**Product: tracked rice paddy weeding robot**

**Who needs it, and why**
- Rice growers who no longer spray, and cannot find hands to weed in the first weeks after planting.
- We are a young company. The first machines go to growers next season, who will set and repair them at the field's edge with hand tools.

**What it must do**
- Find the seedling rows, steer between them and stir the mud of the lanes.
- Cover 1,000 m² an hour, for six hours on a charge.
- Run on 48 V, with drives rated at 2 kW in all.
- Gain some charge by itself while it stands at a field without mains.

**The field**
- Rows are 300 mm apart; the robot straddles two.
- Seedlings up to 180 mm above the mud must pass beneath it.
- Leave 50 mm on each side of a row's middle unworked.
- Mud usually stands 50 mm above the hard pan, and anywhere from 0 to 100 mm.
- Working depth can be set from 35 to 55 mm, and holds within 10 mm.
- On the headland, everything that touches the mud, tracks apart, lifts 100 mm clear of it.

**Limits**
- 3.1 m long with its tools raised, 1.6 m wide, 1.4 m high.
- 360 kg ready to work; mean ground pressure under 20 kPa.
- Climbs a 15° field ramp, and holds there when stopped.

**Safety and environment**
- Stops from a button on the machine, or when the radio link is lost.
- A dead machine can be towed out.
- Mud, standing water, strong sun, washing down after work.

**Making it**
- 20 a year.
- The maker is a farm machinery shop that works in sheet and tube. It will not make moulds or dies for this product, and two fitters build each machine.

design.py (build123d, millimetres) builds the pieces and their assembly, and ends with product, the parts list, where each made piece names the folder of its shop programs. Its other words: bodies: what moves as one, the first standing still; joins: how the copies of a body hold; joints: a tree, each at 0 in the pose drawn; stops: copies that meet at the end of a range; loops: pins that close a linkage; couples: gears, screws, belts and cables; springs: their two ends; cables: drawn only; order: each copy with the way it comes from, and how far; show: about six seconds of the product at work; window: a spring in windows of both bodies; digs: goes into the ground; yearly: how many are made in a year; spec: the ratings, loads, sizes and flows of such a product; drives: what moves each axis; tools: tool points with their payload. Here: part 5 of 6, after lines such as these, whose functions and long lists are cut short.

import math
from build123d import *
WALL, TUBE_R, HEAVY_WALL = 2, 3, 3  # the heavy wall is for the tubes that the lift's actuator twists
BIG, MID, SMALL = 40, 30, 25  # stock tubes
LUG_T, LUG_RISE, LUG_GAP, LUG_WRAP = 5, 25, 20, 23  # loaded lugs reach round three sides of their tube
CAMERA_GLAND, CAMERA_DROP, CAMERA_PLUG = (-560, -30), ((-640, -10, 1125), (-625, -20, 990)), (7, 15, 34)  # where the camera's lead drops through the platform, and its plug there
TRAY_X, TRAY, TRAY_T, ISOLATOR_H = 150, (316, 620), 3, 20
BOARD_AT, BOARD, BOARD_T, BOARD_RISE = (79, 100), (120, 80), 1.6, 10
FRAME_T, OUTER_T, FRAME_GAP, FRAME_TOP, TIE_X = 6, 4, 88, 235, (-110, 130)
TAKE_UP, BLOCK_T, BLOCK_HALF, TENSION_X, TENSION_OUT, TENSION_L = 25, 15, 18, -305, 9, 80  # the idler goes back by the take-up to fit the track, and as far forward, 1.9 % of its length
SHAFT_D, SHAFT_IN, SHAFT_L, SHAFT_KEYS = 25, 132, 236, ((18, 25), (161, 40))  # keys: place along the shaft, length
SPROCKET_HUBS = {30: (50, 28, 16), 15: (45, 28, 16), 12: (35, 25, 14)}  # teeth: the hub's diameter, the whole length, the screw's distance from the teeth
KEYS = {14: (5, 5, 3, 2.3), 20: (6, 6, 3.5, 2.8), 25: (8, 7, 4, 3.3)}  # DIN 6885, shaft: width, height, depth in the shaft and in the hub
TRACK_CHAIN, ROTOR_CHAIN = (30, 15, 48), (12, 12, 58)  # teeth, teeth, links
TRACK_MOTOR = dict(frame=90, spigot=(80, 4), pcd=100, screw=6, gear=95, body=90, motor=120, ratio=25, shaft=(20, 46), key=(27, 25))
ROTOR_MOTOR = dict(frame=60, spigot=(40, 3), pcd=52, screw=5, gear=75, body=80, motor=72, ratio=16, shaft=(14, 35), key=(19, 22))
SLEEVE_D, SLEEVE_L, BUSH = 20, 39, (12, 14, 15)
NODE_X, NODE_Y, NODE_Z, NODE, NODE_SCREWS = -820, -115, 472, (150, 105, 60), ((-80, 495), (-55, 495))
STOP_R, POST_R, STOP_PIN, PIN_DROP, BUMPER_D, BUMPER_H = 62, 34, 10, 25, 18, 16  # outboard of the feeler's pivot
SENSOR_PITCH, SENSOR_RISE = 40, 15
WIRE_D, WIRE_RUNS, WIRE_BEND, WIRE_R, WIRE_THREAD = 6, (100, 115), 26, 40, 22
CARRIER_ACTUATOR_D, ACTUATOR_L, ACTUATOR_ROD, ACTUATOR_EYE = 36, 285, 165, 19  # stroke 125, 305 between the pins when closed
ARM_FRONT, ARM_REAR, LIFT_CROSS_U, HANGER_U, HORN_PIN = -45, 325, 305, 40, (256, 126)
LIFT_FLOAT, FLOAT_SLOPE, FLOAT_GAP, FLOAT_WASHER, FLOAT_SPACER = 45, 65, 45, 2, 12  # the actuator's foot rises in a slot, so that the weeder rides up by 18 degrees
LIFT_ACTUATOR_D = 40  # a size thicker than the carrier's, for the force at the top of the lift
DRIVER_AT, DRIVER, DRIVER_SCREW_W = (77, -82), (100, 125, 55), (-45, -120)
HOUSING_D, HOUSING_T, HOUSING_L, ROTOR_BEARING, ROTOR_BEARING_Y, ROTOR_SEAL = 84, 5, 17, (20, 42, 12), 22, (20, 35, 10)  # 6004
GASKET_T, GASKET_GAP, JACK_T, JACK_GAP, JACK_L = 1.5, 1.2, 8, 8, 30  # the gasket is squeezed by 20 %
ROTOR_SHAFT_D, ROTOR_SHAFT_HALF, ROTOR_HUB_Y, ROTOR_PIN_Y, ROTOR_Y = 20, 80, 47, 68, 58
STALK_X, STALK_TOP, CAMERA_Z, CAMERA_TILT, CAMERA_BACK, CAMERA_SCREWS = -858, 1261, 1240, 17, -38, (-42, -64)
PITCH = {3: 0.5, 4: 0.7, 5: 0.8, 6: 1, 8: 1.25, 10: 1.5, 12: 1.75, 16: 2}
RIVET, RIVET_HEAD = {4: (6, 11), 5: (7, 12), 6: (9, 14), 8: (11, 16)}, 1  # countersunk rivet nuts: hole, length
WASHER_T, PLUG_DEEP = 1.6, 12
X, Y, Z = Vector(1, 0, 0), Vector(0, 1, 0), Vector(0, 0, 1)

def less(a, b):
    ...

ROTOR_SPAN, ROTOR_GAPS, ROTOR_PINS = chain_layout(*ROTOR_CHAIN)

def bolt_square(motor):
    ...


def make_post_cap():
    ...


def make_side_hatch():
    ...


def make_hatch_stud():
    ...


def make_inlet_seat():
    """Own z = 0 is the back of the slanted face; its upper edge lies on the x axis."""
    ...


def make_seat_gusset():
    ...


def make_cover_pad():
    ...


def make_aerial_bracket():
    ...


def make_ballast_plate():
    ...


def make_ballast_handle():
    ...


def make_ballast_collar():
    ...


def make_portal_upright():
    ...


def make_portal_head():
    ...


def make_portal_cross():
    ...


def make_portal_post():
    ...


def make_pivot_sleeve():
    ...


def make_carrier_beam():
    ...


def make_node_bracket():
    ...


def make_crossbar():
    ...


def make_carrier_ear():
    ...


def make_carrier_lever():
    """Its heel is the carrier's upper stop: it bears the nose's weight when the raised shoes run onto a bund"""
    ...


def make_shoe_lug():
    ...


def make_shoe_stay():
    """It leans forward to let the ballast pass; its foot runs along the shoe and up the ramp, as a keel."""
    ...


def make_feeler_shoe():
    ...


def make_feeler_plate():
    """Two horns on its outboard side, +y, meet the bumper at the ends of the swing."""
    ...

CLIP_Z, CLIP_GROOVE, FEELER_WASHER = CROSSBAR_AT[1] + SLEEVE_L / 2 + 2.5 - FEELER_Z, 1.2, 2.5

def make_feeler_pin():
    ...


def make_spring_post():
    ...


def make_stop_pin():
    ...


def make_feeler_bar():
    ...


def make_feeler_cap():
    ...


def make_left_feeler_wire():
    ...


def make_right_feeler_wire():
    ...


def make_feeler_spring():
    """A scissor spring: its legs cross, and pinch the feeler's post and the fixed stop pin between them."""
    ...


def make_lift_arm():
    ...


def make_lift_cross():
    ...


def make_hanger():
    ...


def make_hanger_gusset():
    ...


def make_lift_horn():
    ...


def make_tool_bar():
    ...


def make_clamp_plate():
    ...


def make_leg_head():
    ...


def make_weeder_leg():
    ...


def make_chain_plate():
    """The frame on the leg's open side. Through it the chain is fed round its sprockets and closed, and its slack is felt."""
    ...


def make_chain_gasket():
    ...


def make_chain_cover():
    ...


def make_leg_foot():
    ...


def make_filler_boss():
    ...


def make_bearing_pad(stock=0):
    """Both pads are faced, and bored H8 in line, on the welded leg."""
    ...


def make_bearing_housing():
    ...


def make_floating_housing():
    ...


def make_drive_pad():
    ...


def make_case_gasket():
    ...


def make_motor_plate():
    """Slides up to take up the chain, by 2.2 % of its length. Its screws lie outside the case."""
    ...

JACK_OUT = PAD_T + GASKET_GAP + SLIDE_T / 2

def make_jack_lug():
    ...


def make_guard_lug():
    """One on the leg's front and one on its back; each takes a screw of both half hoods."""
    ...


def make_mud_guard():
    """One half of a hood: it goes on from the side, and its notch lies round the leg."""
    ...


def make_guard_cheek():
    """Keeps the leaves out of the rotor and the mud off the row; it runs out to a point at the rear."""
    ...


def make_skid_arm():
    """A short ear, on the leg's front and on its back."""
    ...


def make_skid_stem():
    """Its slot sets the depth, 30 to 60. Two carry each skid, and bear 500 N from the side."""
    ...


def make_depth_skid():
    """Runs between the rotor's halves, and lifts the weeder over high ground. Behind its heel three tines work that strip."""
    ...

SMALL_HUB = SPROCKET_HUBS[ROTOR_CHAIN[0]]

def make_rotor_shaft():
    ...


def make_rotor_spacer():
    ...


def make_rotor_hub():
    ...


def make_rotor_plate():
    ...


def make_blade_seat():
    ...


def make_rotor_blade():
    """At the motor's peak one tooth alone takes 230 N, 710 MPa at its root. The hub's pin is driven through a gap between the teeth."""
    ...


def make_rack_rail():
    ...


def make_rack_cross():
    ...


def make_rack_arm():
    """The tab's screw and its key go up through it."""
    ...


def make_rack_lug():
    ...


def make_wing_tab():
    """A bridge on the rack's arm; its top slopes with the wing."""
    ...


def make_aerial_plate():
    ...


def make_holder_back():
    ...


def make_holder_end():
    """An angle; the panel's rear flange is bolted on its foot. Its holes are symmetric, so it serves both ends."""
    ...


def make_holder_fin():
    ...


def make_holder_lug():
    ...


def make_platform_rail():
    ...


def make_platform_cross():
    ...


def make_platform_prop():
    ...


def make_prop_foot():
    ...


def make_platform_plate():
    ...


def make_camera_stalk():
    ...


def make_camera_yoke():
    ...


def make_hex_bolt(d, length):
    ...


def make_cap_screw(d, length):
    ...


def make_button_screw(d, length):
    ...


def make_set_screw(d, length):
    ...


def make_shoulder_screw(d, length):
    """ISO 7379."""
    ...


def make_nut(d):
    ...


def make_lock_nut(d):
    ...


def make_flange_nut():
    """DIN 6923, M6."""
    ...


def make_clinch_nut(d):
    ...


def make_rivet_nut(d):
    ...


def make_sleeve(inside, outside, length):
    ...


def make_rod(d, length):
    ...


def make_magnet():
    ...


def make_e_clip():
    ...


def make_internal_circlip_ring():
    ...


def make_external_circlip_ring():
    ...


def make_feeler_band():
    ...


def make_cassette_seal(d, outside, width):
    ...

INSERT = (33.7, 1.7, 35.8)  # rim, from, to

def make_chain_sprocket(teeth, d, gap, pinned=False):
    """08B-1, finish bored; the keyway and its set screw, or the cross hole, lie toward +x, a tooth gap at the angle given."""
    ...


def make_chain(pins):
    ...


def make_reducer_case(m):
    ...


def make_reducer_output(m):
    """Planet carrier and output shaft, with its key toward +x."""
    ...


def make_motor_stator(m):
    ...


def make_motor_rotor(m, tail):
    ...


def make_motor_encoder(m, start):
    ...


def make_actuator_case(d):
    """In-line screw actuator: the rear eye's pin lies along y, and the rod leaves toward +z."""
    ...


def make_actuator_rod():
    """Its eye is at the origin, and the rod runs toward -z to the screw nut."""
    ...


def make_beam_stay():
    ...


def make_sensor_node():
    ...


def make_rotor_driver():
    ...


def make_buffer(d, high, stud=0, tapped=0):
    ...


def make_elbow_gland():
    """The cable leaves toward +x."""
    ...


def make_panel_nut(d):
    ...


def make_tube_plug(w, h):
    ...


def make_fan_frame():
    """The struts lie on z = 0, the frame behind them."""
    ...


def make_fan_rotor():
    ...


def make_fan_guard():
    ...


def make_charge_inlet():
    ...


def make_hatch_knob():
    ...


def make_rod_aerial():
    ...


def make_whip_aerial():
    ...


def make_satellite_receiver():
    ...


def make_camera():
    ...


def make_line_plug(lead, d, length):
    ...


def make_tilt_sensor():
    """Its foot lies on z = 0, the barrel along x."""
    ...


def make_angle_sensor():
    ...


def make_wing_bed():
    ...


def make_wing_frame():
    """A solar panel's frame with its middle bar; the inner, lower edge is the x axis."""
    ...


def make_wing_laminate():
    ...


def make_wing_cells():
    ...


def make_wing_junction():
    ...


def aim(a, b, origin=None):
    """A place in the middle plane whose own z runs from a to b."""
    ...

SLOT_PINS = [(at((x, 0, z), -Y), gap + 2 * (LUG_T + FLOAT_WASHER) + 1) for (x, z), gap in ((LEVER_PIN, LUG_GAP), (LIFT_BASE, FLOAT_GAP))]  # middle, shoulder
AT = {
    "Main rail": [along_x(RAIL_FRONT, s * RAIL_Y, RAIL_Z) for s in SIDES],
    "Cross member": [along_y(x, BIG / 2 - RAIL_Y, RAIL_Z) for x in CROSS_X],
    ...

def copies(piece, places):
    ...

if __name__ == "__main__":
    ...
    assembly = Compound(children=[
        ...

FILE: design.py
        *copies(make_inlet_seat(), AT["Inlet seat"]),  # Inlet seat
        *copies(make_seat_gusset(), AT["Seat gusset"]),  # Seat gusset
        *copies(make_clinch_nut(5), AT["Cheek nut"]),  # Cheek nut
        *copies(make_button_screw(5, 10), AT["Cheek screw"]),  # Cheek screw
        *copies(make_clinch_nut(5), AT["Roof nut"]),  # Roof nut
        *copies(make_side_hatch(), AT["Side hatch"]),  # Side hatch
        *copies(make_hatch_stud(), AT["Hatch stud"]),  # Hatch stud
        *copies(make_hatch_knob(), AT["Hatch knob"]),  # Hatch knob
        *copies(make_clinch_nut(6), AT["Hatch nut"]),  # Hatch nut
        *copies(make_charge_inlet(), AT["Charge inlet"]),  # Charge inlet
        *copies(make_clinch_nut(4), AT["Inlet nut"]),  # Inlet nut
        *copies(make_button_screw(4, 10), AT["Inlet screw"]),  # Inlet screw
        *copies(make_button_screw(4, 10), AT["Tether screw"]),  # Tether screw
        *copies(make_fan_frame(), AT["Fan frame"]),  # Fan frame
        *copies(make_fan_rotor(), AT["Fan rotor"]),  # Fan rotor
        *copies(make_fan_guard(), AT["Fan guard"]),  # Fan guard
        *copies(make_cap_screw(4, 50), AT["Fan screw"]),  # Fan screw
        *copies(make_lock_nut(4), AT["Fan nut"]),  # Fan nut
        *copies(make_cover_pad(), AT["Cover pad"]),  # Cover pad
        *copies(make_aerial_bracket(), AT["Aerial bracket"]),  # Aerial bracket
        *copies(make_button_screw(5, 10), AT["Aerial bracket screw"]),  # Aerial bracket screw
        *copies(make_rod_aerial(), AT["Rod aerial"]),  # Rod aerial
        *copies(make_panel_nut(16), AT["Rod aerial nut"]),  # Rod aerial nut
        *copies(make_elbow_gland(), AT["Elbow gland"]),  # Elbow gland
        *copies(make_panel_nut(16), AT["Elbow nut"]),  # Elbow nut
        *copies(make_hex_bolt(6, 10), AT["Skirt screw"]),  # Skirt screw
        *copies(make_button_screw(5, 16), AT["Hood screw"]),  # Hood screw
        *copies(make_ballast_plate(), AT["Ballast plate"]),  # Ballast plate
        *copies(make_ballast_handle(), AT["Ballast handle"]),  # Ballast handle
        *copies(make_ballast_collar(), AT["Ballast collar"]),  # Ballast collar
        *copies(make_lock_nut(16), AT["Ballast nut"]),  # Ballast nut
        *copies(make_portal_upright(), AT["Portal upright"]),  # Portal upright
        *copies(make_portal_head(), AT["Portal head"]),  # Portal head
        *copies(make_portal_cross(), AT["Portal cross"]),  # Portal cross
        *copies(make_portal_post(), AT["Portal post"]),  # Portal post
        *copies(make_tube_plug(BIG, LUG_GAP), AT["Post plug"]),  # Post plug
        *copies(make_node_bracket(), AT["Node bracket"]),  # Node bracket
        *copies(make_pivot_sleeve(), AT["Pivot sleeve"]),  # Pivot sleeve
        *copies(make_sleeve(*BUSH), AT["Pivot bush"]),  # Pivot bush
        *copies(make_cap_screw(8, 20), AT["Portal bolt"]),  # Portal bolt
        *copies(make_sensor_node(), AT["Sensor node"]),  # Sensor node
        *copies(make_cap_screw(5, 12), AT["Node screw"]),  # Node screw
        *copies(make_carrier_beam(), AT["Carrier beam"]),  # Carrier beam
        *copies(make_beam_stay(), AT["Beam stay"]),  # Beam stay
        *copies(make_shoulder_screw(10, LUG_GAP + 2 * LUG_T), AT["Link pin"]),  # Link pin
        *copies(make_lock_nut(8), AT["Link pin nut"]),  # Link pin nut
        *copies(make_shoulder_screw(10, SLOT_PINS[0][1]), AT["Carrier slot pin"]),  # Carrier slot pin
        *copies(make_shoulder_screw(10, SLOT_PINS[1][1]), AT["Lift slot pin"]),  # Lift slot pin
        *copies(make_lock_nut(8), AT["Slot pin nut"]),  # Slot pin nut
        *copies(make_sleeve(10.5, 20, FLOAT_WASHER), AT["Slot pin washer"]),  # Slot pin washer
        *copies(make_sleeve(10.5, 16, FLOAT_SPACER), AT["Slot pin spacer"]),  # Slot pin spacer
        *copies(make_shoulder_screw(12, BIG + 2 * LUG_T), AT["Pivot pin"]),  # Pivot pin
        *copies(make_lock_nut(10), AT["Pivot nut"]),  # Pivot nut
        *copies(make_actuator_case(CARRIER_ACTUATOR_D), AT["Carrier actuator case"]),  # Carrier actuator case
        *copies(make_actuator_rod(), AT["Carrier actuator rod"]),  # Carrier actuator rod
        *copies(make_crossbar(), AT["Crossbar"]),  # Crossbar
        *copies(make_carrier_ear(), AT["Carrier ear"]),  # Carrier ear
        *copies(make_carrier_lever(), AT["Carrier lever"]),  # Carrier lever
        *copies(make_shoe_lug(), AT["Shoe lug"]),  # Shoe lug
        *copies(make_cap_screw(8, 20), AT["Shoe screw"]),  # Shoe screw
        *copies(make_shoe_stay(), AT["Shoe stay"]),  # Shoe stay
        *copies(make_feeler_shoe(), AT["Feeler shoe"]),  # Feeler shoe
        *copies(make_tilt_sensor(), AT["Tilt sensor"]),  # Tilt sensor
        *copies(make_rivet_nut(5), AT["Tilt rivet nut"]),  # Tilt rivet nut
        *copies(make_cap_screw(5, 16), AT["Tilt screw"]),  # Tilt screw
        *copies(make_stop_pin(), AT["Stop pin"]),  # Stop pin
        *copies(make_sleeve(STOP_PIN, BUMPER_D, BUMPER_H), AT["Feeler bumper"]),  # Feeler bumper
        *copies(make_feeler_plate(), AT["Feeler plate"]),  # Feeler plate
        *copies(make_spring_post(), AT["Spring post"]),  # Spring post
        *copies(make_feeler_pin(), AT["Feeler pin"]),  # Feeler pin
        *copies(make_feeler_bar(), AT["Feeler bar"]),  # Feeler bar
        *copies(make_feeler_band(), AT["Feeler band"]),  # Feeler band
        *copies(make_feeler_cap(), AT["Feeler cap"]),  # Feeler cap
        *copies(make_left_feeler_wire(), AT["Left feeler wire"]),  # Left feeler wire
        *copies(make_right_feeler_wire(), AT["Right feeler wire"]),  # Right feeler wire
        *copies(make_nut(6), AT["Wire nut"]),  # Wire nut
        *copies(make_magnet(), AT["Feeler magnet"]),  # Feeler magnet
        *copies(make_sleeve(13, 24, FEELER_WASHER), AT["Feeler washer"]),  # Feeler washer
        *copies(make_e_clip(), AT["Feeler clip"]),  # Feeler clip
        *copies(make_feeler_spring(), AT["Feeler spring"]),  # Feeler spring
        *copies(make_sleeve(4.3, 8, SENSOR_RISE), AT["Sensor spacer"]),  # Sensor spacer
        *copies(make_rivet_nut(4), AT["Feeler rivet nut"]),  # Feeler rivet nut
        *copies(make_angle_sensor(), AT["Angle sensor"]),  # Angle sensor
        *copies(make_cap_screw(4, 30), AT["Sensor screw"]),  # Sensor screw
        *copies(make_actuator_case(LIFT_ACTUATOR_D), AT["Lift actuator case"]),  # Lift actuator case
        *copies(make_actuator_rod(), AT["Lift actuator rod"]),  # Lift actuator rod
        *copies(make_lift_arm(), AT["Lift arm"]),  # Lift arm
        *copies(make_lift_cross(), AT["Lift cross"]),  # Lift cross
        *copies(make_hanger(), AT["Hanger"]),  # Hanger
        *copies(make_hanger_gusset(), AT["Hanger gusset"]),  # Hanger gusset
        *copies(make_lift_horn(), AT["Lift horn"]),  # Lift horn
        *copies(make_tool_bar(), AT["Tool bar"]),  # Tool bar
        *copies(make_rotor_driver(), AT["Rotor driver"]),  # Rotor driver
        *copies(make_cap_screw(5, 12), AT["Driver screw"]),  # Driver screw
        *copies(make_clamp_plate(), AT["Clamp plate"]),  # Clamp plate
        *copies(make_hex_bolt(8, 45), AT["Clamp bolt"]),  # Clamp bolt
        *copies(make_weeder_leg(), AT["Weeder leg"]),  # Weeder leg
        *copies(make_chain_plate(), AT["Chain plate"]),  # Chain plate
        *copies(make_chain_gasket(), AT["Chain gasket"]),  # Chain gasket
        *copies(make_chain_cover(), AT["Chain cover"]),  # Chain cover
        *copies(make_button_screw(5, 8), AT["Chain cover screw"]),  # Chain cover screw
        *copies(make_leg_head(), AT["Leg head"]),  # Leg head
        *copies(make_leg_foot(), AT["Leg foot"]),  # Leg foot
        *copies(make_filler_boss(), AT["Filler boss"]),  # Filler boss
        *copies(make_hex_bolt(8, 10), AT["Filler plug"]),  # Filler plug
        *copies(make_bearing_pad(), AT["Bearing pad"]),  # Bearing pad
        *copies(make_drive_pad(), AT["Drive pad"]),  # Drive pad
        *copies(make_jack_lug(), AT["Jack lug"]),  # Jack lug
        *copies(make_guard_lug(), AT["Guard lug"]),  # Guard lug
        *copies(make_skid_arm(), AT["Skid arm"]),  # Skid arm
        *copies(make_bearing_housing(), AT["Bearing housing"]),  # Bearing housing
        *copies(make_floating_housing(), AT["Floating housing"]),  # Floating housing
        *copies(make_internal_circlip_ring(), AT["Bore circlip"]),  # Bore circlip
        *copies(make_external_circlip_ring(), AT["Shaft circlip"]),  # Shaft circlip
        *copies(make_cap_screw(5, 10), AT["Housing screw"]),  # Housing screw
        *copies(make_sleeve(ROTOR_BEARING[0], 27, ROTOR_BEARING[2]), AT["Rotor bearing inner"]),  # Rotor bearing inner
        *copies(make_sleeve(27.6, *ROTOR_BEARING[1:]), AT["Rotor bearing outer"]),  # Rotor bearing outer
        *copies(make_cassette_seal(*ROTOR_SEAL), AT["Rotor seal"]),  # Rotor seal
        *copies(make_rotor_shaft(), AT["Rotor shaft"]),  # Rotor shaft
        *copies(make_rotor_spacer(), AT["Rotor spacer"]),  # Rotor spacer
        *copies(make_chain_sprocket(ROTOR_CHAIN[0], ROTOR_SHAFT_D, ROTOR_GAPS[0], pinned=True), AT["Lower sprocket"]),  # Lower sprocket
        *copies(make_rod(6, SMALL_HUB[0]), AT["Sprocket pin"]),  # Sprocket pin
        *copies(make_chain(ROTOR_PINS), AT["Rotor chain"]),  # Rotor chain
        *copies(make_chain_sprocket(ROTOR_CHAIN[1], ROTOR_MOTOR["shaft"][0], -ROTOR_GAPS[1]), AT["Upper sprocket"]),  # Upper sprocket
        *copies(make_set_screw(6, 8), AT["Upper set screw"]),  # Upper set screw
        *copies(make_case_gasket(), AT["Case gasket"]),  # Case gasket
        *copies(make_motor_plate(), AT["Motor plate"]),  # Motor plate
        *copies(make_sleeve(6.4, 12, WASHER_T), AT["Slide washer"]),  # Slide washer
        *copies(make_cap_screw(6, 14), AT["Slide screw"]),  # Slide screw
        *copies(make_hex_bolt(6, JACK_L), AT["Jack screw"]),  # Jack screw
        *copies(make_nut(6), AT["Jack nut"]),  # Jack nut
        *copies(make_reducer_case(ROTOR_MOTOR), AT["Rotor reducer"]),  # Rotor reducer
        *copies(make_reducer_output(ROTOR_MOTOR), AT["Rotor reducer output"]),  # Rotor reducer output
        *copies(make_motor_stator(ROTOR_MOTOR), AT["Rotor motor stator"]),  # Rotor motor stator
        *copies(make_motor_rotor(ROTOR_MOTOR, 15), AT["Rotor motor rotor"]),  # Rotor motor rotor
        *copies(make_motor_encoder(ROTOR_MOTOR, 0), AT["Rotor encoder"]),  # Rotor encoder
        *copies(make_cap_screw(5, 16), AT["Rotor motor screw"]),  # Rotor motor screw
        *copies(make_rotor_hub(), AT["Rotor hub"]),  # Rotor hub
        *copies(make_rotor_plate(), AT["Rotor plate"]),  # Rotor plate
        *copies(make_blade_seat(), AT["Blade seat"]),  # Blade seat
        *copies(make_rotor_blade(), AT["Rotor blade"]),  # Rotor blade
        *copies(make_button_screw(5, 8), AT["Blade screw"]),  # Blade screw
        *copies(make_rod(6, 26), AT["Rotor pin"]),  # Rotor pin
        *copies(make_mud_guard(), AT["Mud guard"]),  # Mud guard
        *copies(make_guard_cheek(), AT["Guard cheek"]),  # Guard cheek
        *copies(make_hex_bolt(6, 10), AT["Guard screw"]),  # Guard screw
        *copies(make_skid_stem(), AT["Skid stem"]),  # Skid stem
        *copies(make_depth_skid(), AT["Depth skid"]),  # Depth skid
        *copies(make_sleeve(8.4, 16, WASHER_T), AT["Skid washer"]),  # Skid washer
        *copies(make_hex_bolt(8, 30), AT["Skid screw"]),  # Skid screw
        *copies(make_lock_nut(8), AT["Skid nut"]),  # Skid nut
        *copies(make_rack_rail(), AT["Rack rail"]),  # Rack rail
        *copies(make_rack_cross(), AT["Rack cross"]),  # Rack cross
        *copies(make_rack_arm(), AT["Rack arm"]),  # Rack arm
        *copies(make_rack_lug(), AT["Rack lug"]),  # Rack lug
        *copies(make_aerial_plate(), AT["Aerial plate"]),  # Aerial plate
        *copies(make_wing_tab(), AT["Wing tab"]),  # Wing tab
        *copies(make_cap_screw(8, 12), AT["Rack bolt"]),  # Rack bolt
        *copies(make_satellite_receiver(), AT["Satellite receiver"]),  # Satellite receiver
        *copies(make_whip_aerial(), AT["Whip aerial"]),  # Whip aerial
        *copies(make_panel_nut(16), AT["Aerial nut"]),  # Aerial nut
        *copies(make_buffer(20, 30, tapped=7), AT["Wing rest"]),  # Wing rest
        *copies(make_cap_screw(6, 8), AT["Rest screw"]),  # Rest screw
        *copies(make_holder_back(), AT["Holder back"]),  # Holder back
        *copies(make_holder_end(), AT["Holder end"]),  # Holder end
        *copies(make_holder_fin(), AT["Holder fin"]),  # Holder fin
        *copies(make_holder_lug(), AT["Holder lug"]),  # Holder lug
        *copies(make_hex_bolt(8, 20), AT["Wing bolt"]),  # Wing bolt
        *copies(make_lock_nut(8), AT["Wing nut"]),  # Wing nut
        *copies(make_wing_frame(), AT["Solar panel frame"]),  # Solar panel frame
        *copies(make_wing_bed(), AT["Solar panel bed"]),  # Solar panel bed
        *copies(make_wing_laminate(), AT["Solar panel laminate"]),  # Solar panel laminate
        *copies(make_wing_cells(), AT["Solar panel cells"]),  # Solar panel cells
        *copies(make_wing_junction(), AT["Solar panel junction box"]),  # Solar panel junction box
        *copies(make_button_screw(6, 12), AT["Panel screw"]),  # Panel screw
        *copies(make_flange_nut(), AT["Panel nut"]),  # Panel nut
        *copies(make_button_screw(6, 12), AT["Tab screw"]),  # Tab screw
        *copies(make_flange_nut(), AT["Tab nut"]),  # Tab nut
        *copies(make_platform_rail(), AT["Platform rail"]),  # Platform rail
        *copies(make_platform_cross(), AT["Platform cross"]),  # Platform cross
        *copies(make_platform_plate(), AT["Platform plate"]),  # Platform plate
        *copies(make_platform_prop(), AT["Platform prop"]),  # Platform prop
        *copies(make_prop_foot(), AT["Prop foot"]),  # Prop foot
        *copies(make_cap_screw(5, 10), AT["Prop screw"]),  # Prop screw
        *copies(make_cap_screw(6, 16), AT["Platform bolt"]),  # Platform bolt
        *copies(make_rivet_nut(6), AT["Platform rivet nut"]),  # Platform rivet nut
        *copies(make_post_cap(), AT["Stalk foot"]),  # Stalk foot
        *copies(make_camera_stalk(), AT["Camera stalk"]),  # Camera stalk
        *copies(make_sleeve(8.4, 14, MID - 2 * WALL), AT["Stalk sleeve"]),  # Stalk sleeve
        *copies(make_hex_bolt(8, 16), AT["Stalk bolt"]),  # Stalk bolt
        *copies(make_camera_yoke(), AT["Camera yoke"]),  # Camera yoke
        *copies(make_camera(), AT["Camera"]),  # Camera
        *copies(make_line_plug(*CAMERA_PLUG), AT["Camera plug"]),  # Camera plug
        *copies(make_cap_screw(4, 16), AT["Camera screw"]),  # Camera screw
        *copies(make_cap_screw(8, 60), AT["Yoke bolt"]),  # Yoke bolt
        *copies(make_lock_nut(8), AT["Yoke nut"]),  # Yoke nut
    ])


# ---------------------------------------------------------------- the product


def every(*names):
    return [f"{name}-{k + 1}" for name in names for k in range(len(AT[name]))]


def share(k, n, *names):
    """The k-th of n equal shares of each piece's copies."""
    return [c for name in names for c in every(name)[k * len(AT[name]) // n:(k + 1) * len(AT[name]) // n]]


def pick(name, *numbers):
    return [f"{name}-{k}" for k in numbers]


def place(copy):
    name, _, k = copy.rpartition("-")
    return AT[name][int(k) - 1]


def point(where, x=0, y=0, z=0):
    return [round(v, 3) for v in (where * Pos(x, y, z)).position]


def axis(where, way=Z):
    return [round(v, 5) for v in (where * Pos(way)).position - where.position]


def listed(what):
    return every(what) if isinstance(what, str) else what


def pairs(a, b, how="weld"):
    """Joins the copies of two pieces, in their order."""
    a, b = listed(a), listed(b)
    n = max(len(a), len(b))
    return [[a[k * len(a) // n], b[k * len(b) // n], how] for k in range(n)]


def mesh(a, b, how="weld"):
    """Joins each of the one to each of the other."""
    return [[p, q, how] for p in listed(a) for q in listed(b)]


def put(what, way=None, travel=60):
    """One step. Its way is the product's."""
    return [{"put": listed(what), **({"from": list(way), "travel": travel} if way is not None else {})}]


def own(what, way=Z, travel=60):
    """Each copy comes from that way of its own; those that come from one way go in together."""
    steps = {}
    for copy in listed(what):
        steps.setdefault(tuple(axis(place(copy), way)), []).append(copy)
    return [step for direction, some in steps.items() for step in put(some, direction, travel)]


def group(name, *steps):
    return [{"group": name, "steps": [step for some in steps for step in some]}]


def wound(what):
    """Chains are closed in place by a link."""
    return [{"put": [copy], "in_place": "wound"} for copy in listed(what)]


def made(material, finish, *names):
    return {name: {"folder": name.lower().replace(" ", "_"), "material": material, "finish": finish} for name in names}


def standard(what, *names):
    return {name: {"bought": what} for name in names}


def bought(what, material, finish, grams, *threads, **more):
    return {"bought": what, "material": material, "finish": finish, "grams": grams, **({"threads": list(threads)} if threads else {}), **more}


def thread(male, d, start, end, pitch=None):
    return {"male": male, "d": d, "pitch": pitch or PITCH[d], "from": list(start), "to": list(end)}


def stud(d, length):
    return thread(True, d, (0, 0, 0), (0, 0, -length), 1.5)


def panel_nut(d):
    return bought(f"lock nut M{d} x 1.5", "brass C360", "nickel", d / 2, thread(False, d, (0, 0, 0), (0, 0, 5), 1.5))


def gearmotor(name, what, m, grams, finish):
    tapped = [thread(False, m["screw"], (x, y, 0), (x, y, -13)) for x, y in bolt_square(m)]
    return {f"{name} reducer": bought(what, "aluminium and steel", "aluminium", grams[0], *tapped), f"{name} reducer output": bought(what, "steel", "bright steel", grams[1]),
            f"{name} motor stator": bought(what, "aluminium, steel and copper", finish, grams[2]), f"{name} motor rotor": bought(what, "steel and magnets", "steel", grams[3]),
            f"{name} encoder": bought(what, "PA6", "black plastic" if name == "Track" else "#4aa3d8 plastic", 110)}


def sprocket(teeth, d, grams):
    hub, _, screw = SPROCKET_HUBS[teeth]
    return bought(f"sprocket 08B-1, {teeth} teeth, bore {d}, with keyway", "steel C45", "steel", grams, thread(False, 6, (hub / 2, 0, screw), (d / 2 + KEYS[d][3], 0, screw)))


def insert_ring(what, d, grams):
    rim, _, high = INSERT
    return bought(what, "bearing steel 100Cr6", "bright steel", grams, thread(False, 6, (rim / 2, 0, high - 4.5), (d / 2, 0, high - 4.5)))


STEEL, SHEET, STAINLESS = "mild steel S235", "steel DC01", "stainless steel 304"
BLACK, ORANGE = "black paint", "#ff7d0f paint"
TRACK_DRIVE = "planetary gear motor, brushless 48 V 500 W 3000 rpm, reducer 25:1, IP65, with Hall sensors, encoder and a spring brake 2 N m 24 V with hand release"
ROTOR_GEARMOTOR = "planetary gear motor, brushless 48 V 300 W 3000 rpm, reducer 16:1, IP67, with Hall sensors and encoder"
CARRIER_ACTUATOR, LIFT_ACTUATOR = (f"in-line electric linear actuator 24 V {rating}, stroke 125, self-locking, IP66, with end switches and potentiometer" for rating in ("1 A, 500 N, 7 mm/s", "4 A, 4000 N, 10000 N at rest, 5 mm/s"))
UCF = "four-bolt flange bearing, series 205, bore 25, triple-lip seals, locked by a grub screw"
SOLAR, FAN_UNIT = "framed solar panel 18 V 50 W, 790 x 575 x 30", "axial fan 127 x 127 x 38, 24 V 7 W"

pieces = {
    **made(STEEL, BLACK, "Main rail", "Cross member", "Nose rail", "Nose bar", "Height rail", "Ballast peg", "Tail rail", "Tail cross", "Mast upright", "Mast brace", "Mast fork", "Lift lug", "Stay lug", "Tow eye",
           "Floor pan", "Drive plate", "Top rail", "Rear upright", "Motor pad", "Long motor pad", "Skirt pad", "Battery tray", "Battery clamp", "Motor bracket",
           "Inner side plate", "Outer side plate", "Track tie", "Track boss", "Tension lug", "Strut rib",
           "Portal upright", "Portal head", "Portal cross", "Portal post", "Node bracket", "Pivot sleeve", "Carrier beam", "Crossbar", "Carrier ear", "Carrier lever", "Stop pin",
           "Hanger", "Hanger gusset", "Tool bar", "Stalk foot", "Camera stalk"),
    **made("structural steel S355", BLACK, "Mast cross", "Lift arm", "Lift cross", "Lift horn", "Shoe lug", "Shoe stay"),
    **made(STEEL, "dark grey paint", "Feeler plate", "Spring post", "Feeler bar", "Feeler cap", "Track strut"),
    **made(SHEET, ORANGE, "Left wall", "Right wall", "Back wall", "Deck", "Bulkhead", "Rear wall", "Door frame", "Vent cowl", "Cowl lid", "Rear roof", "Left panel", "Right panel", "Panel rib",
           "Nose panel", "Left cheek", "Right cheek", "Front roof", "Shelf", "Skirt", "Inlet seat", "Seat gusset", "Side hatch", "Holder back"),
    **made(STEEL, ORANGE, "Hatch stud", "Rack post", "Post cap", "Rack rail", "Rack cross", "Rack arm", "Rack lug", "Wing tab", "Aerial plate", "Holder end", "Holder fin", "Holder lug"),
    **made(STEEL, "zinc steel", "Tension block", "Ballast plate", "Ballast handle", "Ballast collar", "Rotor hub", "Rotor plate", "Blade seat"),
    **made(STEEL, "grey paint", "Sprocket hub"),
    **made("steel C45", "grey paint", "Track sprocket"),
    **made("wear steel 450 HB", "grey paint", "Rotor blade"),
    **made(STAINLESS, "stainless steel", "Track shaft", "Wheel axle", "Wheel spacer", "Aerial bracket", "Feeler shoe", "Feeler pin", "Left feeler wire", "Right feeler wire", "Clamp plate",
           "Weeder leg", "Chain plate", "Leg head", "Leg foot", "Filler boss", "Bearing pad", "Drive pad", "Jack lug", "Guard lug", "Skid arm", "Skid stem", "Depth skid", "Rotor shaft", "Rotor spacer"),
    **made("stainless spring steel 301", "stainless steel", "Feeler spring"),
    **made("aluminium 6063-T6", "aluminium", "Platform rail", "Platform cross", "Platform prop"),
    **made("aluminium 5052-H32", "aluminium", "Platform plate", "Prop foot", "Electronics tray", "Motor plate", "Mud guard", "Guard cheek"),
    **made("aluminium 6061-T6", "aluminium", "Wheel hub", "Bearing housing"),
    **made("acetal (POM)", "black plastic", "Track wheel"),  # runs under water, where nylon would swell off its hub
    **made("foam", "black rubber", "Panel gasket", "Hood seal", "Filter mat"),  # the seals are closed-cell EPDM
    **made("PA12", "white plastic", "Camera yoke"),
    **made("rubber NBR", "black rubber", "Case gasket"),
    **made("rubber EPDM", "black rubber", "Battery pad", "Cover pad"),
    **made("FR4", "green", "Control board"),
    **made(SHEET, ORANGE, "Cheek frame"),
    **made("foam", "black rubber", "Cheek seal"),
    **made("rubber NBR", "black rubber", "Chain gasket"),
    **made("aluminium 5052-H32", "aluminium", "Chain cover", "Left chain guard", "Right chain guard"),
    **made("aluminium 6061-T6", "aluminium", "Floating housing"),
    **standard("BEARING 6204", "Wheel bearing inner", "Wheel bearing outer"),
    **standard("BEARING 6004", "Rotor bearing inner", "Rotor bearing outer"),
    **standard("CLINCH M3", "Board nut"),
    **standard("CLINCH M4", "Unit nut", "Inlet nut"),
    **standard("CLINCH M5", "Cover nut", "Corner nut", "Cheek nut", "Cheek frame nut", "Roof nut"),
    **standard("CLINCH M6", "Deck nut", "Hatch nut"),
    **standard("DIN6799 9", "Feeler clip"),
    **standard("ISO7040 M10", "Flange unit nut", "Pivot nut"),
    **standard("ISO7040 M16", "Ballast nut"),
    **standard("ISO10511 M4", "Fan nut"),
    **standard("ISO7040 M8", "Strut nut", "Battery nut", "Link pin nut", "Slot pin nut", "Skid nut", "Wing nut", "Yoke nut"),
    **standard("ISO4017 M10x20", "Axle bolt"),
    **standard("ISO4017 M10x35", "Outer unit bolt", "Idler bolt"),
    **standard("ISO4017 M10x40", "Inner unit bolt"),
    **standard("ISO4017 M12x25", "Boss bolt"),
    **standard("ISO4017 M6x10", "Skirt screw", "Guard screw"),
    **standard("ISO4017 M6x30", "Jack screw"),
    **standard("ISO4017 M8x10", "Filler plug"),
    **standard("ISO4017 M8x16", "Stalk bolt"),
    **standard("ISO4017 M8x20", "Wing bolt"),
    **standard("ISO4017 M8x25", "Strut bolt"),
    **standard("ISO4017 M8x30", "Skid screw"),
    **standard("ISO4017 M8x45", "Clamp bolt"),
    **standard("ISO4017 M8x80", "Tension screw"),
    **standard("ISO4026 M6x10", "Sprocket set screw"),
    **standard("ISO4026 M6x5", "Flange unit grub screw"),
    **standard("ISO4026 M6x8", "Upper set screw"),
    **standard("ISO4026 M8x10", "Hub set screw"),
    **standard("ISO4032 M6", "Wire nut", "Jack nut"),
    **standard("ISO4032 M8", "Tension nut"),
    **standard("ISO4762 M3x6", "Board screw"),
    **standard("ISO4762 M4x10", "Unit screw"),
    **standard("ISO4762 M4x16", "Camera screw"),
    **standard("ISO4762 M4x30", "Sensor screw"),
    **standard("ISO4762 M4x50", "Fan screw"),
    **standard("ISO4762 M5x10", "Prop screw", "Housing screw"),
    **standard("ISO4762 M5x12", "Node screw", "Driver screw"),
    **standard("ISO4762 M5x16", "Tilt screw", "Rotor motor screw"),
    **standard("ISO4762 M6x14", "Slide screw"),
    **standard("ISO4762 M6x16", "Motor screw", "Deck bolt", "Platform bolt"),
    **standard("ISO4762 M6x8", "Tray screw", "Rest screw"),
    **standard("ISO4762 M8x12", "Rack bolt"),
    **standard("ISO4762 M8x16", "Bracket screw"),
    **standard("ISO4762 M8x20", "Portal bolt", "Shoe screw"),
    **standard("ISO4762 M8x60", "Yoke bolt"),
    **standard("ISO7089 M12", "Feeler washer"),
    **standard("ISO7089 M10", "Slot pin washer"),
    **standard("ISO7089 M6", "Slide washer"),
    **standard("ISO7089 M8", "Bracket washer", "Skid washer"),
    **standard("ISO7380 M4x10", "Inlet screw", "Tether screw"),
    **standard("ISO7380 M5x10", "Cover screw", "Corner screw", "Cheek screw", "Cheek frame screw", "Aerial bracket screw"),
    **standard("ISO7380 M5x16", "Wall screw", "Back screw", "Hood screw"),
    **standard("ISO7380 M5x8", "Blade screw", "Chain cover screw", "Chain guard screw"),
    **standard("ISO7380 M6x12", "Panel screw", "Tab screw"),
    **standard("MAGNET 6x3", "Feeler magnet"),
    **standard("ORING 17.5x1.5", "Axle O-ring"),
    **standard("ROD M8x445", "Battery rod"),
    **gearmotor("Track", TRACK_DRIVE, TRACK_MOTOR, (2600, 750, 2500, 750), "black paint"),
    **gearmotor("Rotor", ROTOR_GEARMOTOR, ROTOR_MOTOR, (650, 200, 1200, 420), "aluminium"),
    "Track brake": bought(TRACK_DRIVE, "steel and copper", "zinc steel", 850),
    "Track": bought("rubber track 150 x 60 x 39, steel cords and cores", "rubber", "#2b2622 rubber", 7800),
    "Track chain": bought("roller chain 08B-1, simplex, 48 pitches", "steel", "grey steel", 425),
    "Rotor chain": bought("roller chain 08B-1, simplex, 58 pitches", "steel", "grey steel", 510),
    "Shaft sprocket": sprocket(TRACK_CHAIN[0], SHAFT_D, 830),
    "Motor sprocket": sprocket(TRACK_CHAIN[1], TRACK_MOTOR["shaft"][0], 341),
    "Upper sprocket": sprocket(ROTOR_CHAIN[1], ROTOR_MOTOR["shaft"][0], 200),
    "Lower sprocket": bought("sprocket 08B-1, 12 teeth, bore 20, with a cross hole of 6", "steel C45", "steel", 170),
    "Flange unit housing": bought(UCF, "cast iron", "dark grey paint", 745),
    "Flange unit ring": insert_ring(UCF, SHAFT_D, 86),
    "Track shaft seal": bought("rotary shaft seal 25 x 40 x 7, type AS, nbr", "rubber", "black rubber", 12),
    "Wheel seal": bought("cassette mud seal 25 x 47 x 12, nbr, with its own sleeve", "rubber", "black rubber", 32),
    "Rotor seal": bought("cassette mud seal 20 x 35 x 10, nbr, with its own sleeve", "rubber", "black rubber", 15),
    "Bore circlip": bought("bore circlip DIN 472 42 x 1.75, groove 44.5 x 1.85", "spring steel", "blackened steel", 5.4),
    "Shaft circlip": bought("shaft circlip DIN 471 20 x 1.2, groove 19 x 1.3", "spring steel", "blackened steel", 1.3),
    **{name: bought("serrated flange nut M6, class 8, zinc plated, DIN 6923", "steel", "zinc steel", 3.8, thread(False, 6, (0, 0, 0), (0, 0, 6))) for name in ("Panel nut", "Tab nut")},
    "Feeler band": bought("cable tie 7.6 x 150, UV resistant", "PA6", "black plastic", 2),
    "Chain key": bought("parallel key DIN6885 A 8 x 7 x 25, steel C45", "steel C45", "bright steel", 10),
    "Hub key": bought("parallel key DIN6885 A 8 x 7 x 40, steel C45", "steel C45", "bright steel", 17),
    "Flange unit dowel": bought("spring pin ISO 8752 6 x 20", "stainless spring steel 301", "stainless steel", 3),
    "Sprocket pin": bought("spring pin ISO 8752 6 x 35", "stainless spring steel 301", "stainless steel", 5),
    "Rotor pin": bought("spring pin ISO 8752 6 x 26", "stainless spring steel 301", "stainless steel", 4),
    "Pivot bush": bought("wrapped composite bush 12 x 14 x 15", "mild steel strip with sintered bronze and PTFE lining", "tin-plated steel", 4.6),
    "Link pin": bought("shoulder screw 10 x 30, M8, ISO 7379", "steel", "zinc steel", 33, thread(True, 8, (0, 0, -30), (0, 0, -44))),
    **{name: bought(f"shoulder screw 10 x {length:g}, M8, ISO 7379", "steel", "zinc steel", 15 + 0.6 * length, thread(True, 8, (0, 0, -length), (0, 0, -length - 14)))
       for name, (_, length) in zip(("Carrier slot pin", "Lift slot pin"), SLOT_PINS)},
    "Slot pin spacer": bought("spacer sleeve M10 x 12", "stainless steel 304", "stainless steel", 11),
    "Pivot pin": bought("shoulder screw 12 x 50, M10, ISO 7379", "steel", "zinc steel", 70, thread(True, 10, (0, 0, -50), (0, 0, -66))),
    "Carrier actuator case": bought(CARRIER_ACTUATOR, "aluminium and steel", "black paint", 850),
    "Carrier actuator rod": bought(CARRIER_ACTUATOR, "stainless steel", "chrome", 280),
    "Lift actuator case": bought(LIFT_ACTUATOR, "aluminium and steel", "black paint", 1400),
    "Lift actuator rod": bought(LIFT_ACTUATOR, "stainless steel", "chrome", 280),
    "Beam stay": bought("turnbuckle link M12 with eyes of 10", "steel", "zinc steel", 420),
    "Battery": bought("lithium iron phosphate battery 48 V 100 Ah, with protection board and thermistors", "steel case and cells", "dark grey paint", 42000),
    "Track driver": bought("brushless motor driver 48 V 30 A, CAN, with brake output", "aluminium", "black anodised", 520),
    "Rotor driver": bought("brushless motor driver 48 V, three channels of 12 A, CAN, in a sealed case IP67", "aluminium", "black paint", 850, *[thread(False, 5, (HANGER_U - DRIVER_AT[0], w - DRIVER_AT[1], 0), (HANGER_U - DRIVER_AT[0], w - DRIVER_AT[1], 12)) for w in DRIVER_SCREW_W]),
    "Sensor node": bought("CAN input and actuator module 24 V 5 A, in a sealed case IP67", "aluminium", "black paint", 800, *[thread(False, 5, (NODE_Y - y, z - NODE_Z, 0), (NODE_Y - y, z - NODE_Z, 12)) for y, z in NODE_SCREWS]),
    "Computer": bought("fanless navigation computer 24 V 25 W, with inertial unit", "aluminium", "aluminium", 900),
    "Converter": bought("dc converter 48 V to 24 V, 360 W", "aluminium", "aluminium", 480),
    "Solar charger": bought("boost solar charge controller, 48 V 150 W", "aluminium", "blue paint", 350),
    "Contactor": bought("main contactor 48 V 100 A with precharge and mirror contact, coil 24 V", "PA6", "black plastic", 380),
    "Actuator relay": bought("relay 24 V 30 A in a holder with plugs, coil 24 V", "PA6", "black plastic", 70),
    "Safety relay": bought("safety relay 24 V, four two-channel inputs, two outputs of two contacts each, with cross-fault and feedback monitoring", "PA6", "yellow plastic", 240),
    "Charge fuse": bought("fuse holder 58 V with fuses of 40 A and 5 A and a minus bar", "PA6", "red plastic", 110),
    "Main fuse": bought("fuse holder with an 80 A 58 V fuse", "PA6", "red plastic", 90),
    "Fuse block": bought("fuse block 58 V 100 A with a minus bar, a live and a switched group", "PA6", "grey plastic", 210),
    "Hatch knob": bought("six-lobe knob 40 with stud M6 x 10", "PA6", "black plastic", 25, thread(True, 6, (0, 0, 0), (0, 0, -10))),
    "Radio receiver": bought("radio control receiver 24 V, CAN, with two watchdog relays", "ABS", "grey plastic", 120),
    "Actuator driver": bought("H-bridge motor driver 24 V 10 A, CAN", "aluminium", "black anodised", 140),
    "Tray isolator": bought("rubber buffer mount 20 x 20 M6, stud and tapped hole", "rubber", "black rubber", 20, thread(True, 6, (0, 0, 0), (0, 0, -10)), thread(False, 6, (0, 0, ISOLATOR_H), (0, 0, ISOLATOR_H - 7))),
    "Feeler bumper": bought("rubber buffer sleeve 10 x 18 x 16", "rubber", "black rubber", 3.5),
    "Wing rest": bought("rubber bumper 20 x 30, tapped M6", "rubber", "black rubber", 18, thread(False, 6, (0, 0, 0), (0, 0, 7))),

    "Board standoff": bought("hexagon standoff M3 x 10, male and female", "brass C360", "nickel", 2, thread(True, 3, (0, 0, 0), (0, 0, -6)), thread(False, 3, (0, 0, BOARD_RISE), (0, 0, 3))),
    **{f"{name} rivet nut": bought(f"countersunk rivet nut M{d}, knurled", "steel", "zinc steel", 0.08 * d * d, thread(False, d, (0, 0, -4), (0, 0, -RIVET[d][1])))
       for name, d in (("Feeler", 4), ("Wall", 5), ("Back", 5), ("Tilt", 5), ("Deck", 6), ("Platform", 6), ("Battery", 8), ("Portal", 8))},
    "Sensor spacer": bought("spacer sleeve M4 x 15", "stainless steel 304", "stainless steel", 4),
    "Battery sleeve": bought("spacer sleeve M8 x 21", "steel", "zinc steel", 16),
    "Stalk sleeve": bought("spacer sleeve M8 x 26", "steel", "zinc steel", 20),
    **{f"{name} grommet": bought(f"rubber grommet {size}", "rubber", "black rubber", grams) for name, size, grams in (("Wall", "25 x 19 x 1.5", 4), ("Deck", "64 x 54 x 1.5", 10), ("Tray", "64 x 54 x 3", 12))},
    **{f"{name} plug": bought(f"ribbed tube end plug for tube {size} x 1-2.5", "HDPE", "black plastic", 6) for name, size in (("Mast", "40 x 30"), ("Square", "30 x 30"), ("Post", "40 x 20"))},
    "Stop button": bought("emergency stop button 22 mm, 40 mm head, twist release, 2 NC", "PA6", "red plastic", 60, stud(22, 13)),
    "Isolator": bought("battery isolator switch 48 V 100 A, 22 mm", "PA6", "black plastic", 140, stud(22, 12)),
    "Charge inlet": bought("charging inlet 48 V 30 A with pilot contact and screw cap, IP67", "PA6", "black plastic", 190),
    "Front conduit fitting": bought("conduit fitting M25 x 1.5", "PA6", "black plastic", 22, stud(25, 9)),
    "Rear conduit fitting": bought("conduit fitting M20 x 1.5", "PA6", "black plastic", 15, stud(20, 9)),
    **{name: bought("cable gland M16 x 1.5, nylon, IP68", "PA6", "black plastic", 9, stud(16, 9)) for name in ("Roof gland", "Back gland")},
    "Elbow gland": bought("elbow cable gland M16 x 1.5, nylon, IP68", "PA6", "grey plastic", 25, stud(16, 9)),
    "Switch nut": panel_nut(22), "Front conduit nut": panel_nut(25), "Rear conduit nut": panel_nut(20),
    **{name: panel_nut(16) for name in ("Roof gland nut", "Back gland nut", "Rod aerial nut", "Elbow nut", "Aerial nut")},
    "Fan frame": bought(FAN_UNIT, "PBT-GF30", "black plastic", 200),
    "Fan rotor": bought(FAN_UNIT, "PBT-GF30", "dark grey plastic", 130),
    "Fan guard": bought("wire finger guard for a 127 mm fan", "steel", "chrome", 48),
    "Rod aerial": bought("rod aerial 2.4 GHz with N socket", "glass fibre", "light grey paint", 180, stud(16, 12)),
    "Whip aerial": bought("whip aerial for the correction link", "rubber and brass", "black plastic", 45, stud(16, 12)),
    "Satellite receiver": bought("satellite receiver with aerial 24 V, stud mounted", "ASA", "white plastic", 120, stud(16, 12)),
    "Camera": bought("row camera 24 V 4 W, IP67", "aluminium", "white paint", 380, *[thread(False, 4, (CAMERA_BACK, 0, z), (CAMERA_BACK - 10, 0, z)) for z in CAMERA_SCREWS]),
    "Camera plug": bought("in-line plug and socket M12, 8 poles, IP67", "PA6", "white plastic", 15),
    "Tilt sensor": bought("inclinometer 24 V, IP67, with foot and a socket at each end", "aluminium", "light grey paint", 230),
    "Angle sensor": bought("magnetic angle sensor 5 V, sealed", "PA6", "black plastic", 18),
    "Solar panel frame": bought(SOLAR, "aluminium", "aluminium", 1100),
    "Solar panel bed": bought(SOLAR, "silicone", "light grey rubber", 25),
    "Solar panel laminate": bought(SOLAR, "glass", "white", 1750),
    "Solar panel cells": bought(SOLAR, "silicon", "#8f9bbd", 90),
    "Solar panel junction box": bought(SOLAR, "ABS", "black plastic", 90),
}
pieces["Tension lug"]["threads"] = [thread(False, 8, (TENSION_OUT, 0, 0), (TENSION_OUT, 0, 10))]
pieces["Feeler cap"]["threads"] = [thread(False, 6, (0, 0, 0), (0, 0, FRAME_T))]
pieces["Jack lug"]["threads"] = [thread(False, 6, (0, JACK_OUT, 0), (0, JACK_OUT, JACK_T))]
pieces["Left feeler wire"]["threads"] = pieces["Right feeler wire"]["threads"] = [thread(True, 6, (0, 0, 0), (0, 0, WIRE_THREAD))]

NAMES, LANE_NAMES = ("left", "right"), ("left", "middle", "right")
FEELER_WELDMENT = ("Feeler plate", "Feeler pin", "Spring post", "Feeler bar", "Feeler cap")
ROTOR_WELDMENT = ("Rotor hub", "Rotor plate", "Blade seat")
LEG_WELDMENT = ("Weeder leg", "Chain plate", "Leg head", "Leg foot", "Filler boss", "Bearing pad", "Drive pad", "Jack lug", "Guard lug", "Skid arm")
bodies = {
    "chassis": ["Main rail-1"],
    **{f"{side} sprocket": share(k, 2, "Track shaft", "Chain key", "Hub key", "Shaft sprocket", "Sprocket hub", "Track sprocket", "Hub set screw") + pick("Sprocket set screw", 2 * k + 1)
       + pick("Flange unit ring", k + 1, k + 3) + pick("Flange unit grub screw", k + 1, k + 3) for k, side in enumerate(NAMES)},
    **{f"{side} reducer": share(k, 2, "Track reducer output", "Motor sprocket") + pick("Sprocket set screw", 2 * k + 2) for k, side in enumerate(NAMES)},
    **{f"{side} motor": share(k, 2, "Track motor rotor") for k, side in enumerate(NAMES)},
    **{f"{side} wheel {n + 1}": share(5 * k + n, 10, "Track wheel", "Wheel hub", "Wheel bearing outer", "Wheel seal") for k, side in enumerate(NAMES) for n in range(5)},
    "fan": ["Fan rotor-1"],
    "carrier": every("Crossbar", "Carrier ear", "Carrier lever", "Shoe lug", "Shoe screw", "Shoe stay", "Feeler shoe", "Tilt sensor", "Tilt rivet nut", "Tilt screw", "Feeler rivet nut", "Stop pin", "Feeler bumper",
                     "Feeler washer", "Feeler spring", "Sensor spacer", "Angle sensor", "Sensor screw") + share(1, 3, "Pivot sleeve", "Pivot bush") + share(0, 2, "Pivot pin", "Pivot nut"),
    **{f"{side} feeler": share(k, 2, *FEELER_WELDMENT, "Feeler band", "Wire nut", "Feeler magnet", "Feeler clip") + every(f"{side.title()} feeler wire") for k, side in enumerate(NAMES)},
    "carrier actuator": ["Carrier actuator case-1"],
    "carrier rod": every("Carrier actuator rod", "Carrier slot pin") + share(0, 2, "Slot pin nut", "Slot pin washer"),
    "lift frame": every("Lift arm", "Lift cross", "Hanger", "Hanger gusset", "Lift horn", "Tool bar", "Rotor driver", "Driver screw", "Clamp plate", "Clamp bolt", *LEG_WELDMENT, "Filler plug",
                        "Chain gasket", "Chain cover", "Chain cover screw", "Floating housing", "Bore circlip", "Skid washer",
                        "Bearing housing", "Housing screw", "Rotor bearing outer", "Rotor seal", "Rotor chain", "Case gasket", "Motor plate", "Slide washer", "Slide screw", "Jack screw", "Jack nut",
                        "Rotor reducer", "Rotor motor stator", "Rotor encoder", "Rotor motor screw", "Mud guard", "Guard cheek", "Guard screw", "Skid stem", "Depth skid", "Skid screw", "Skid nut")
    + share(2, 3, "Pivot sleeve", "Pivot bush") + ["Link pin-5", "Link pin nut-5"],
    "lift actuator": every("Lift actuator case", "Lift slot pin", "Slot pin spacer") + share(1, 2, "Slot pin nut", "Slot pin washer"),
    "lift rod": ["Lift actuator rod-1"],
    **{f"{lane} rotor": share(k, 3, "Rotor shaft", "Lower sprocket", "Sprocket pin", "Rotor spacer", "Rotor bearing inner", "Shaft circlip", *ROTOR_WELDMENT, "Rotor blade", "Blade screw", "Rotor pin") for k, lane in enumerate(LANE_NAMES)},
    **{f"{lane} rotor reducer": share(k, 3, "Rotor reducer output", "Upper sprocket", "Upper set screw") for k, lane in enumerate(LANE_NAMES)},
    **{f"{lane} rotor motor": share(k, 3, "Rotor motor rotor") for k, lane in enumerate(LANE_NAMES)},
}

joins = [
    # chassis: MIG fillet welds
    *mesh("Cross member", "Main rail"), *pairs("Nose rail", ["Cross member-1"]), *pairs("Nose rail", "Nose bar"), *pairs("Height rail", "Nose bar"), *pairs("Ballast peg", "Nose bar"),
    *pairs("Tail rail", ["Cross member-5"]), *pairs("Tail cross", "Tail rail"), *pairs("Mast upright", "Tail rail"), *pairs("Mast brace", "Tail rail"), *pairs("Mast brace", "Mast upright"),
    *pairs("Mast cross", "Mast upright"), *pairs("Mast fork", "Mast upright"), *pairs("Lift lug", "Mast cross"), *pairs("Floor pan", "Main rail"), *pairs("Drive plate", "Main rail"),
    *pairs("Rear upright", "Floor pan"), *pairs("Top rail", "Rear upright"), *pairs("Top rail", "Drive plate"), *pairs("Skirt pad", "Main rail"), *pairs("Battery tray", "Floor pan"), *pairs("Tow eye", every("Nose bar", "Tail cross")),
    *mesh("Motor pad", pick("Cross member", 2, 3) + every("Floor pan")), *mesh("Long motor pad", pick("Cross member", 4, 5) + every("Floor pan")), *pairs("Flange unit dowel", "Drive plate", "press"),
    *pairs("Battery pad", "Battery tray", "glue"), *pairs("Track shaft seal", "Drive plate", "press"), *pairs("Wall grommet", "Left wall", "snap"),
    *pairs("Mast plug", "Mast upright", "press"), *pairs("Square plug", every("Height rail", "Camera stalk"), "press"), *pairs("Post plug", "Portal post", "press"),
    *pairs("Feeler rivet nut", "Crossbar", "crimp"), *pairs("Platform rivet nut", "Platform rail", "crimp"),
    *pairs(pick("Wall rivet nut", 1, 2, 5, 6), "Top rail", "crimp"), *pairs(pick("Wall rivet nut", 3, 4, 7, 8), "Rear upright", "crimp"), *pairs("Back rivet nut", "Rear upright", "crimp"),
    *pairs("Deck rivet nut", "Top rail", "crimp"), *pairs("Battery rivet nut", "Main rail", "crimp"), *pairs("Portal rivet nut", "Height rail", "crimp"), *pairs("Tilt rivet nut", "Crossbar", "crimp"),
    # track units
    *pairs("Track tie", "Inner side plate"), *pairs("Track tie", "Outer side plate"), *pairs("Track boss", "Inner side plate"), *pairs(pick("Tension lug", 1, 3), "Inner side plate"), *pairs(pick("Tension lug", 2, 4), "Outer side plate"),
    *pairs("Strut rib", "Track strut"), *pairs("Track sprocket", "Sprocket hub"), *pairs("Track wheel", "Wheel hub", "press"),
    *pairs("Wheel bearing outer", "Wheel hub", "press"), *pairs("Wheel seal", "Wheel hub", "press"), *pairs("Wheel bearing inner", "Wheel axle", "press"),
    # electronics box and hood: TIG and spot welds
    *pairs("Rear wall", "Deck"), *pairs("Bulkhead", "Deck"), *pairs("Rack post", "Deck"), *pairs(pick("Rack post", 1, 2), "Bulkhead"), ["Rack post-3", "Rear wall-1", "weld"], *pairs("Post cap", "Rack post"),
    *mesh("Rear roof", every("Rack post", "Bulkhead", "Rear wall")), *pairs("Deck grommet", "Deck", "snap"), *pairs("Tray grommet", "Electronics tray", "snap"), *mesh(every("Unit nut", "Board nut"), "Electronics tray", "press"),
    *pairs(every("Cover nut")[:6], "Deck", "press"), *pairs(every("Cover nut")[6:], "Bulkhead", "press"), *pairs("Deck nut", "Deck", "press"),
    *mesh("Door frame", every("Deck", "Rear wall", "Rear roof")), *pairs("Vent cowl", "Rear wall"), *mesh("Cowl lid", every("Vent cowl", "Rear wall")), *pairs("Corner nut", "Rear wall", "press"),
    *pairs("Panel rib", every("Left panel", "Right panel")), *pairs("Panel gasket", "Door frame", "glue"), *pairs("Filter mat", "Rear wall", "glue"), *pairs("Hood seal", "Front roof", "glue"),
    *pairs("Cheek seal", "Right cheek", "glue"), *pairs("Cheek frame nut", "Cheek frame", "press"),
    *mesh(every("Left cheek", "Cheek frame"), every("Nose panel", "Front roof")), *pairs("Nose panel", "Front roof"), *pairs("Shelf", every("Left cheek", "Right cheek")), *pairs("Skirt", every("Left cheek", "Right cheek")), *pairs("Skirt", "Shelf"),
    *pairs("Inlet seat", "Left cheek"), *pairs("Seat gusset", "Inlet seat"), *pairs("Inlet nut", "Inlet seat", "press"), *pairs("Cheek nut", 4 * every("Left cheek") + 4 * every("Right cheek") + every("Left cheek"), "press"),
    *pairs("Roof nut", "Front roof", "press"), *pairs("Cover pad", "Left cheek", "glue"),
    *pairs("Hatch stud", "Side hatch"), *pairs("Hatch nut", every("Left cheek", "Right cheek"), "press"), *pairs("Ballast handle", "Ballast plate"),
    # portal, carrier and feelers; stainless pins and shoes are welded to mild steel with 309L wire
    *mesh("Portal upright", every("Portal head", "Portal cross")), *pairs("Portal post", "Portal head"), ["Node bracket-1", "Portal upright-1", "weld"], *pairs("Stay lug", ["Portal cross-2"]),
    *pairs("Pivot sleeve", every("Portal upright") + 2 * every("Crossbar") + every("Lift arm")), *pairs("Pivot bush", "Pivot sleeve", "press"),
    *mesh(every("Carrier ear", "Carrier lever", "Shoe lug", "Stop pin"), "Crossbar"), *pairs("Feeler shoe", "Shoe stay"), *pairs("Feeler bumper", "Stop pin", "glue"),
    *pairs("Feeler pin", "Feeler plate"), *pairs("Feeler bar", "Feeler plate"), *pairs("Feeler cap", "Feeler bar"), *pairs("Spring post", "Feeler plate"), *pairs("Feeler magnet", "Feeler pin", "glue"), *pairs("Feeler clip", "Feeler pin", "snap"),
    *pairs("Feeler band", "Feeler bar", "tie"),
    # lift frame and weeder
    *pairs("Lift cross", "Lift arm"), *pairs("Hanger", "Lift arm"), *pairs("Hanger gusset", "Hanger"), *pairs("Hanger gusset", "Lift arm"), *pairs("Lift horn", "Lift cross"), *pairs("Tool bar", "Hanger"),
    *[j for name in ("Chain plate", "Leg head", "Leg foot", "Filler boss", "Drive pad", "Jack lug", "Guard lug", "Skid arm") for j in pairs(name, "Weeder leg")],
    *pairs("Leg head", "Chain plate"), *pairs("Leg foot", "Chain plate"), *pairs(every("Bearing pad")[::2], "Chain plate"), *pairs(every("Bearing pad")[1::2], "Weeder leg"),
    *pairs("Guard cheek", "Mud guard"), *pairs("Depth skid", "Skid stem"), *pairs("Rotor plate", "Rotor hub"), *pairs("Blade seat", "Rotor plate"),
    *pairs("Rotor pin", "Rotor hub", "press"), *pairs("Rotor pin", "Rotor shaft", "press"), *pairs("Sprocket pin", "Lower sprocket", "press"), *pairs("Sprocket pin", "Rotor shaft", "press"),
    *pairs("Rotor bearing inner", "Rotor shaft", "press"), *pairs(every("Rotor bearing outer")[::2], "Bearing housing", "press"), *pairs("Bore circlip", "Bearing housing", "snap"), *pairs("Shaft circlip", "Rotor shaft", "snap"),
    *pairs(every("Rotor seal")[::2], "Bearing housing", "press"), *pairs(every("Rotor seal")[1::2], "Floating housing", "press"),
    # rack, holders and platform
    *mesh("Rack cross", "Rack rail"), *pairs("Rack arm", "Rack rail"), *pairs("Rack lug", "Rack rail"), *pairs("Wing tab", "Rack arm"), ["Aerial plate-1", "Rack cross-1", "weld"],
    *pairs("Holder end", "Holder back"), *pairs("Holder fin", "Holder back"), *pairs("Holder lug", "Holder back"),
    *pairs("Solar panel bed", "Solar panel frame", "glue"), *pairs("Solar panel laminate", "Solar panel bed", "glue"), *pairs("Solar panel cells", "Solar panel laminate", "glue"), *pairs("Solar panel junction box", pick("Solar panel laminate", 2, 3), "glue"),
    *mesh("Platform cross", "Platform rail"), *pairs("Platform plate", "Platform rail"), ["Platform prop-1", "Platform cross-3", "weld"], *pairs("Prop foot", "Platform prop"), *pairs("Stalk foot", "Camera stalk"),
]


def hinge(name, on, moves, where, way=Y, **more):
    return {"name": name, "type": "hinge", "on": on, "moves": moves, "at": list(where), "axis": list(way), **more}


def lever_joints(name, moves, pivot, way, turn, fixed, moving, slot, held):
    """A hinge and the actuator that works it. The weight keeps the actuator's pin at one end of its slot, until the ground lifts the frame off it."""
    ends = [Vector(pivot) + Vector(less(moving, pivot)).rotate(Axis.Z, -way * a) - Vector(fixed) for a in turn]
    low, high = sorted(e.length - Vector(less(moving, fixed)).length for e in ends)
    on, along, travel = slot
    (near, far), (first, second) = ((fixed, moving), ("actuator", "rod")) if on == "chassis" else ((moving, fixed), ("rod", "actuator"))
    seated = {"after": {f"{name} float.slide": 0}}
    return [hinge(name, "chassis", moves, (pivot[0], 0, pivot[1]), Y * way, range=list(turn), holds_by=held, **seated),
            {"name": f"{name} float", "type": "turn-slide", "on": on, "moves": f"{name} {first}", "at": [near[0], 0, near[1]], "axis": list(along), "about": [0, 1, 0], "range": [0, travel],
             "holds_by": "load", "after": {f"{name} stroke": 0}},
            {"name": f"{name} stroke", "type": "slide", "on": f"{name} {first}", "moves": f"{name} {second}", "at": [far[0], 0, far[1]], "axis": axis(aim(near, far)),
             "range": [math.floor(low * 10) / 10, math.ceil(high * 10) / 10], **seated}]
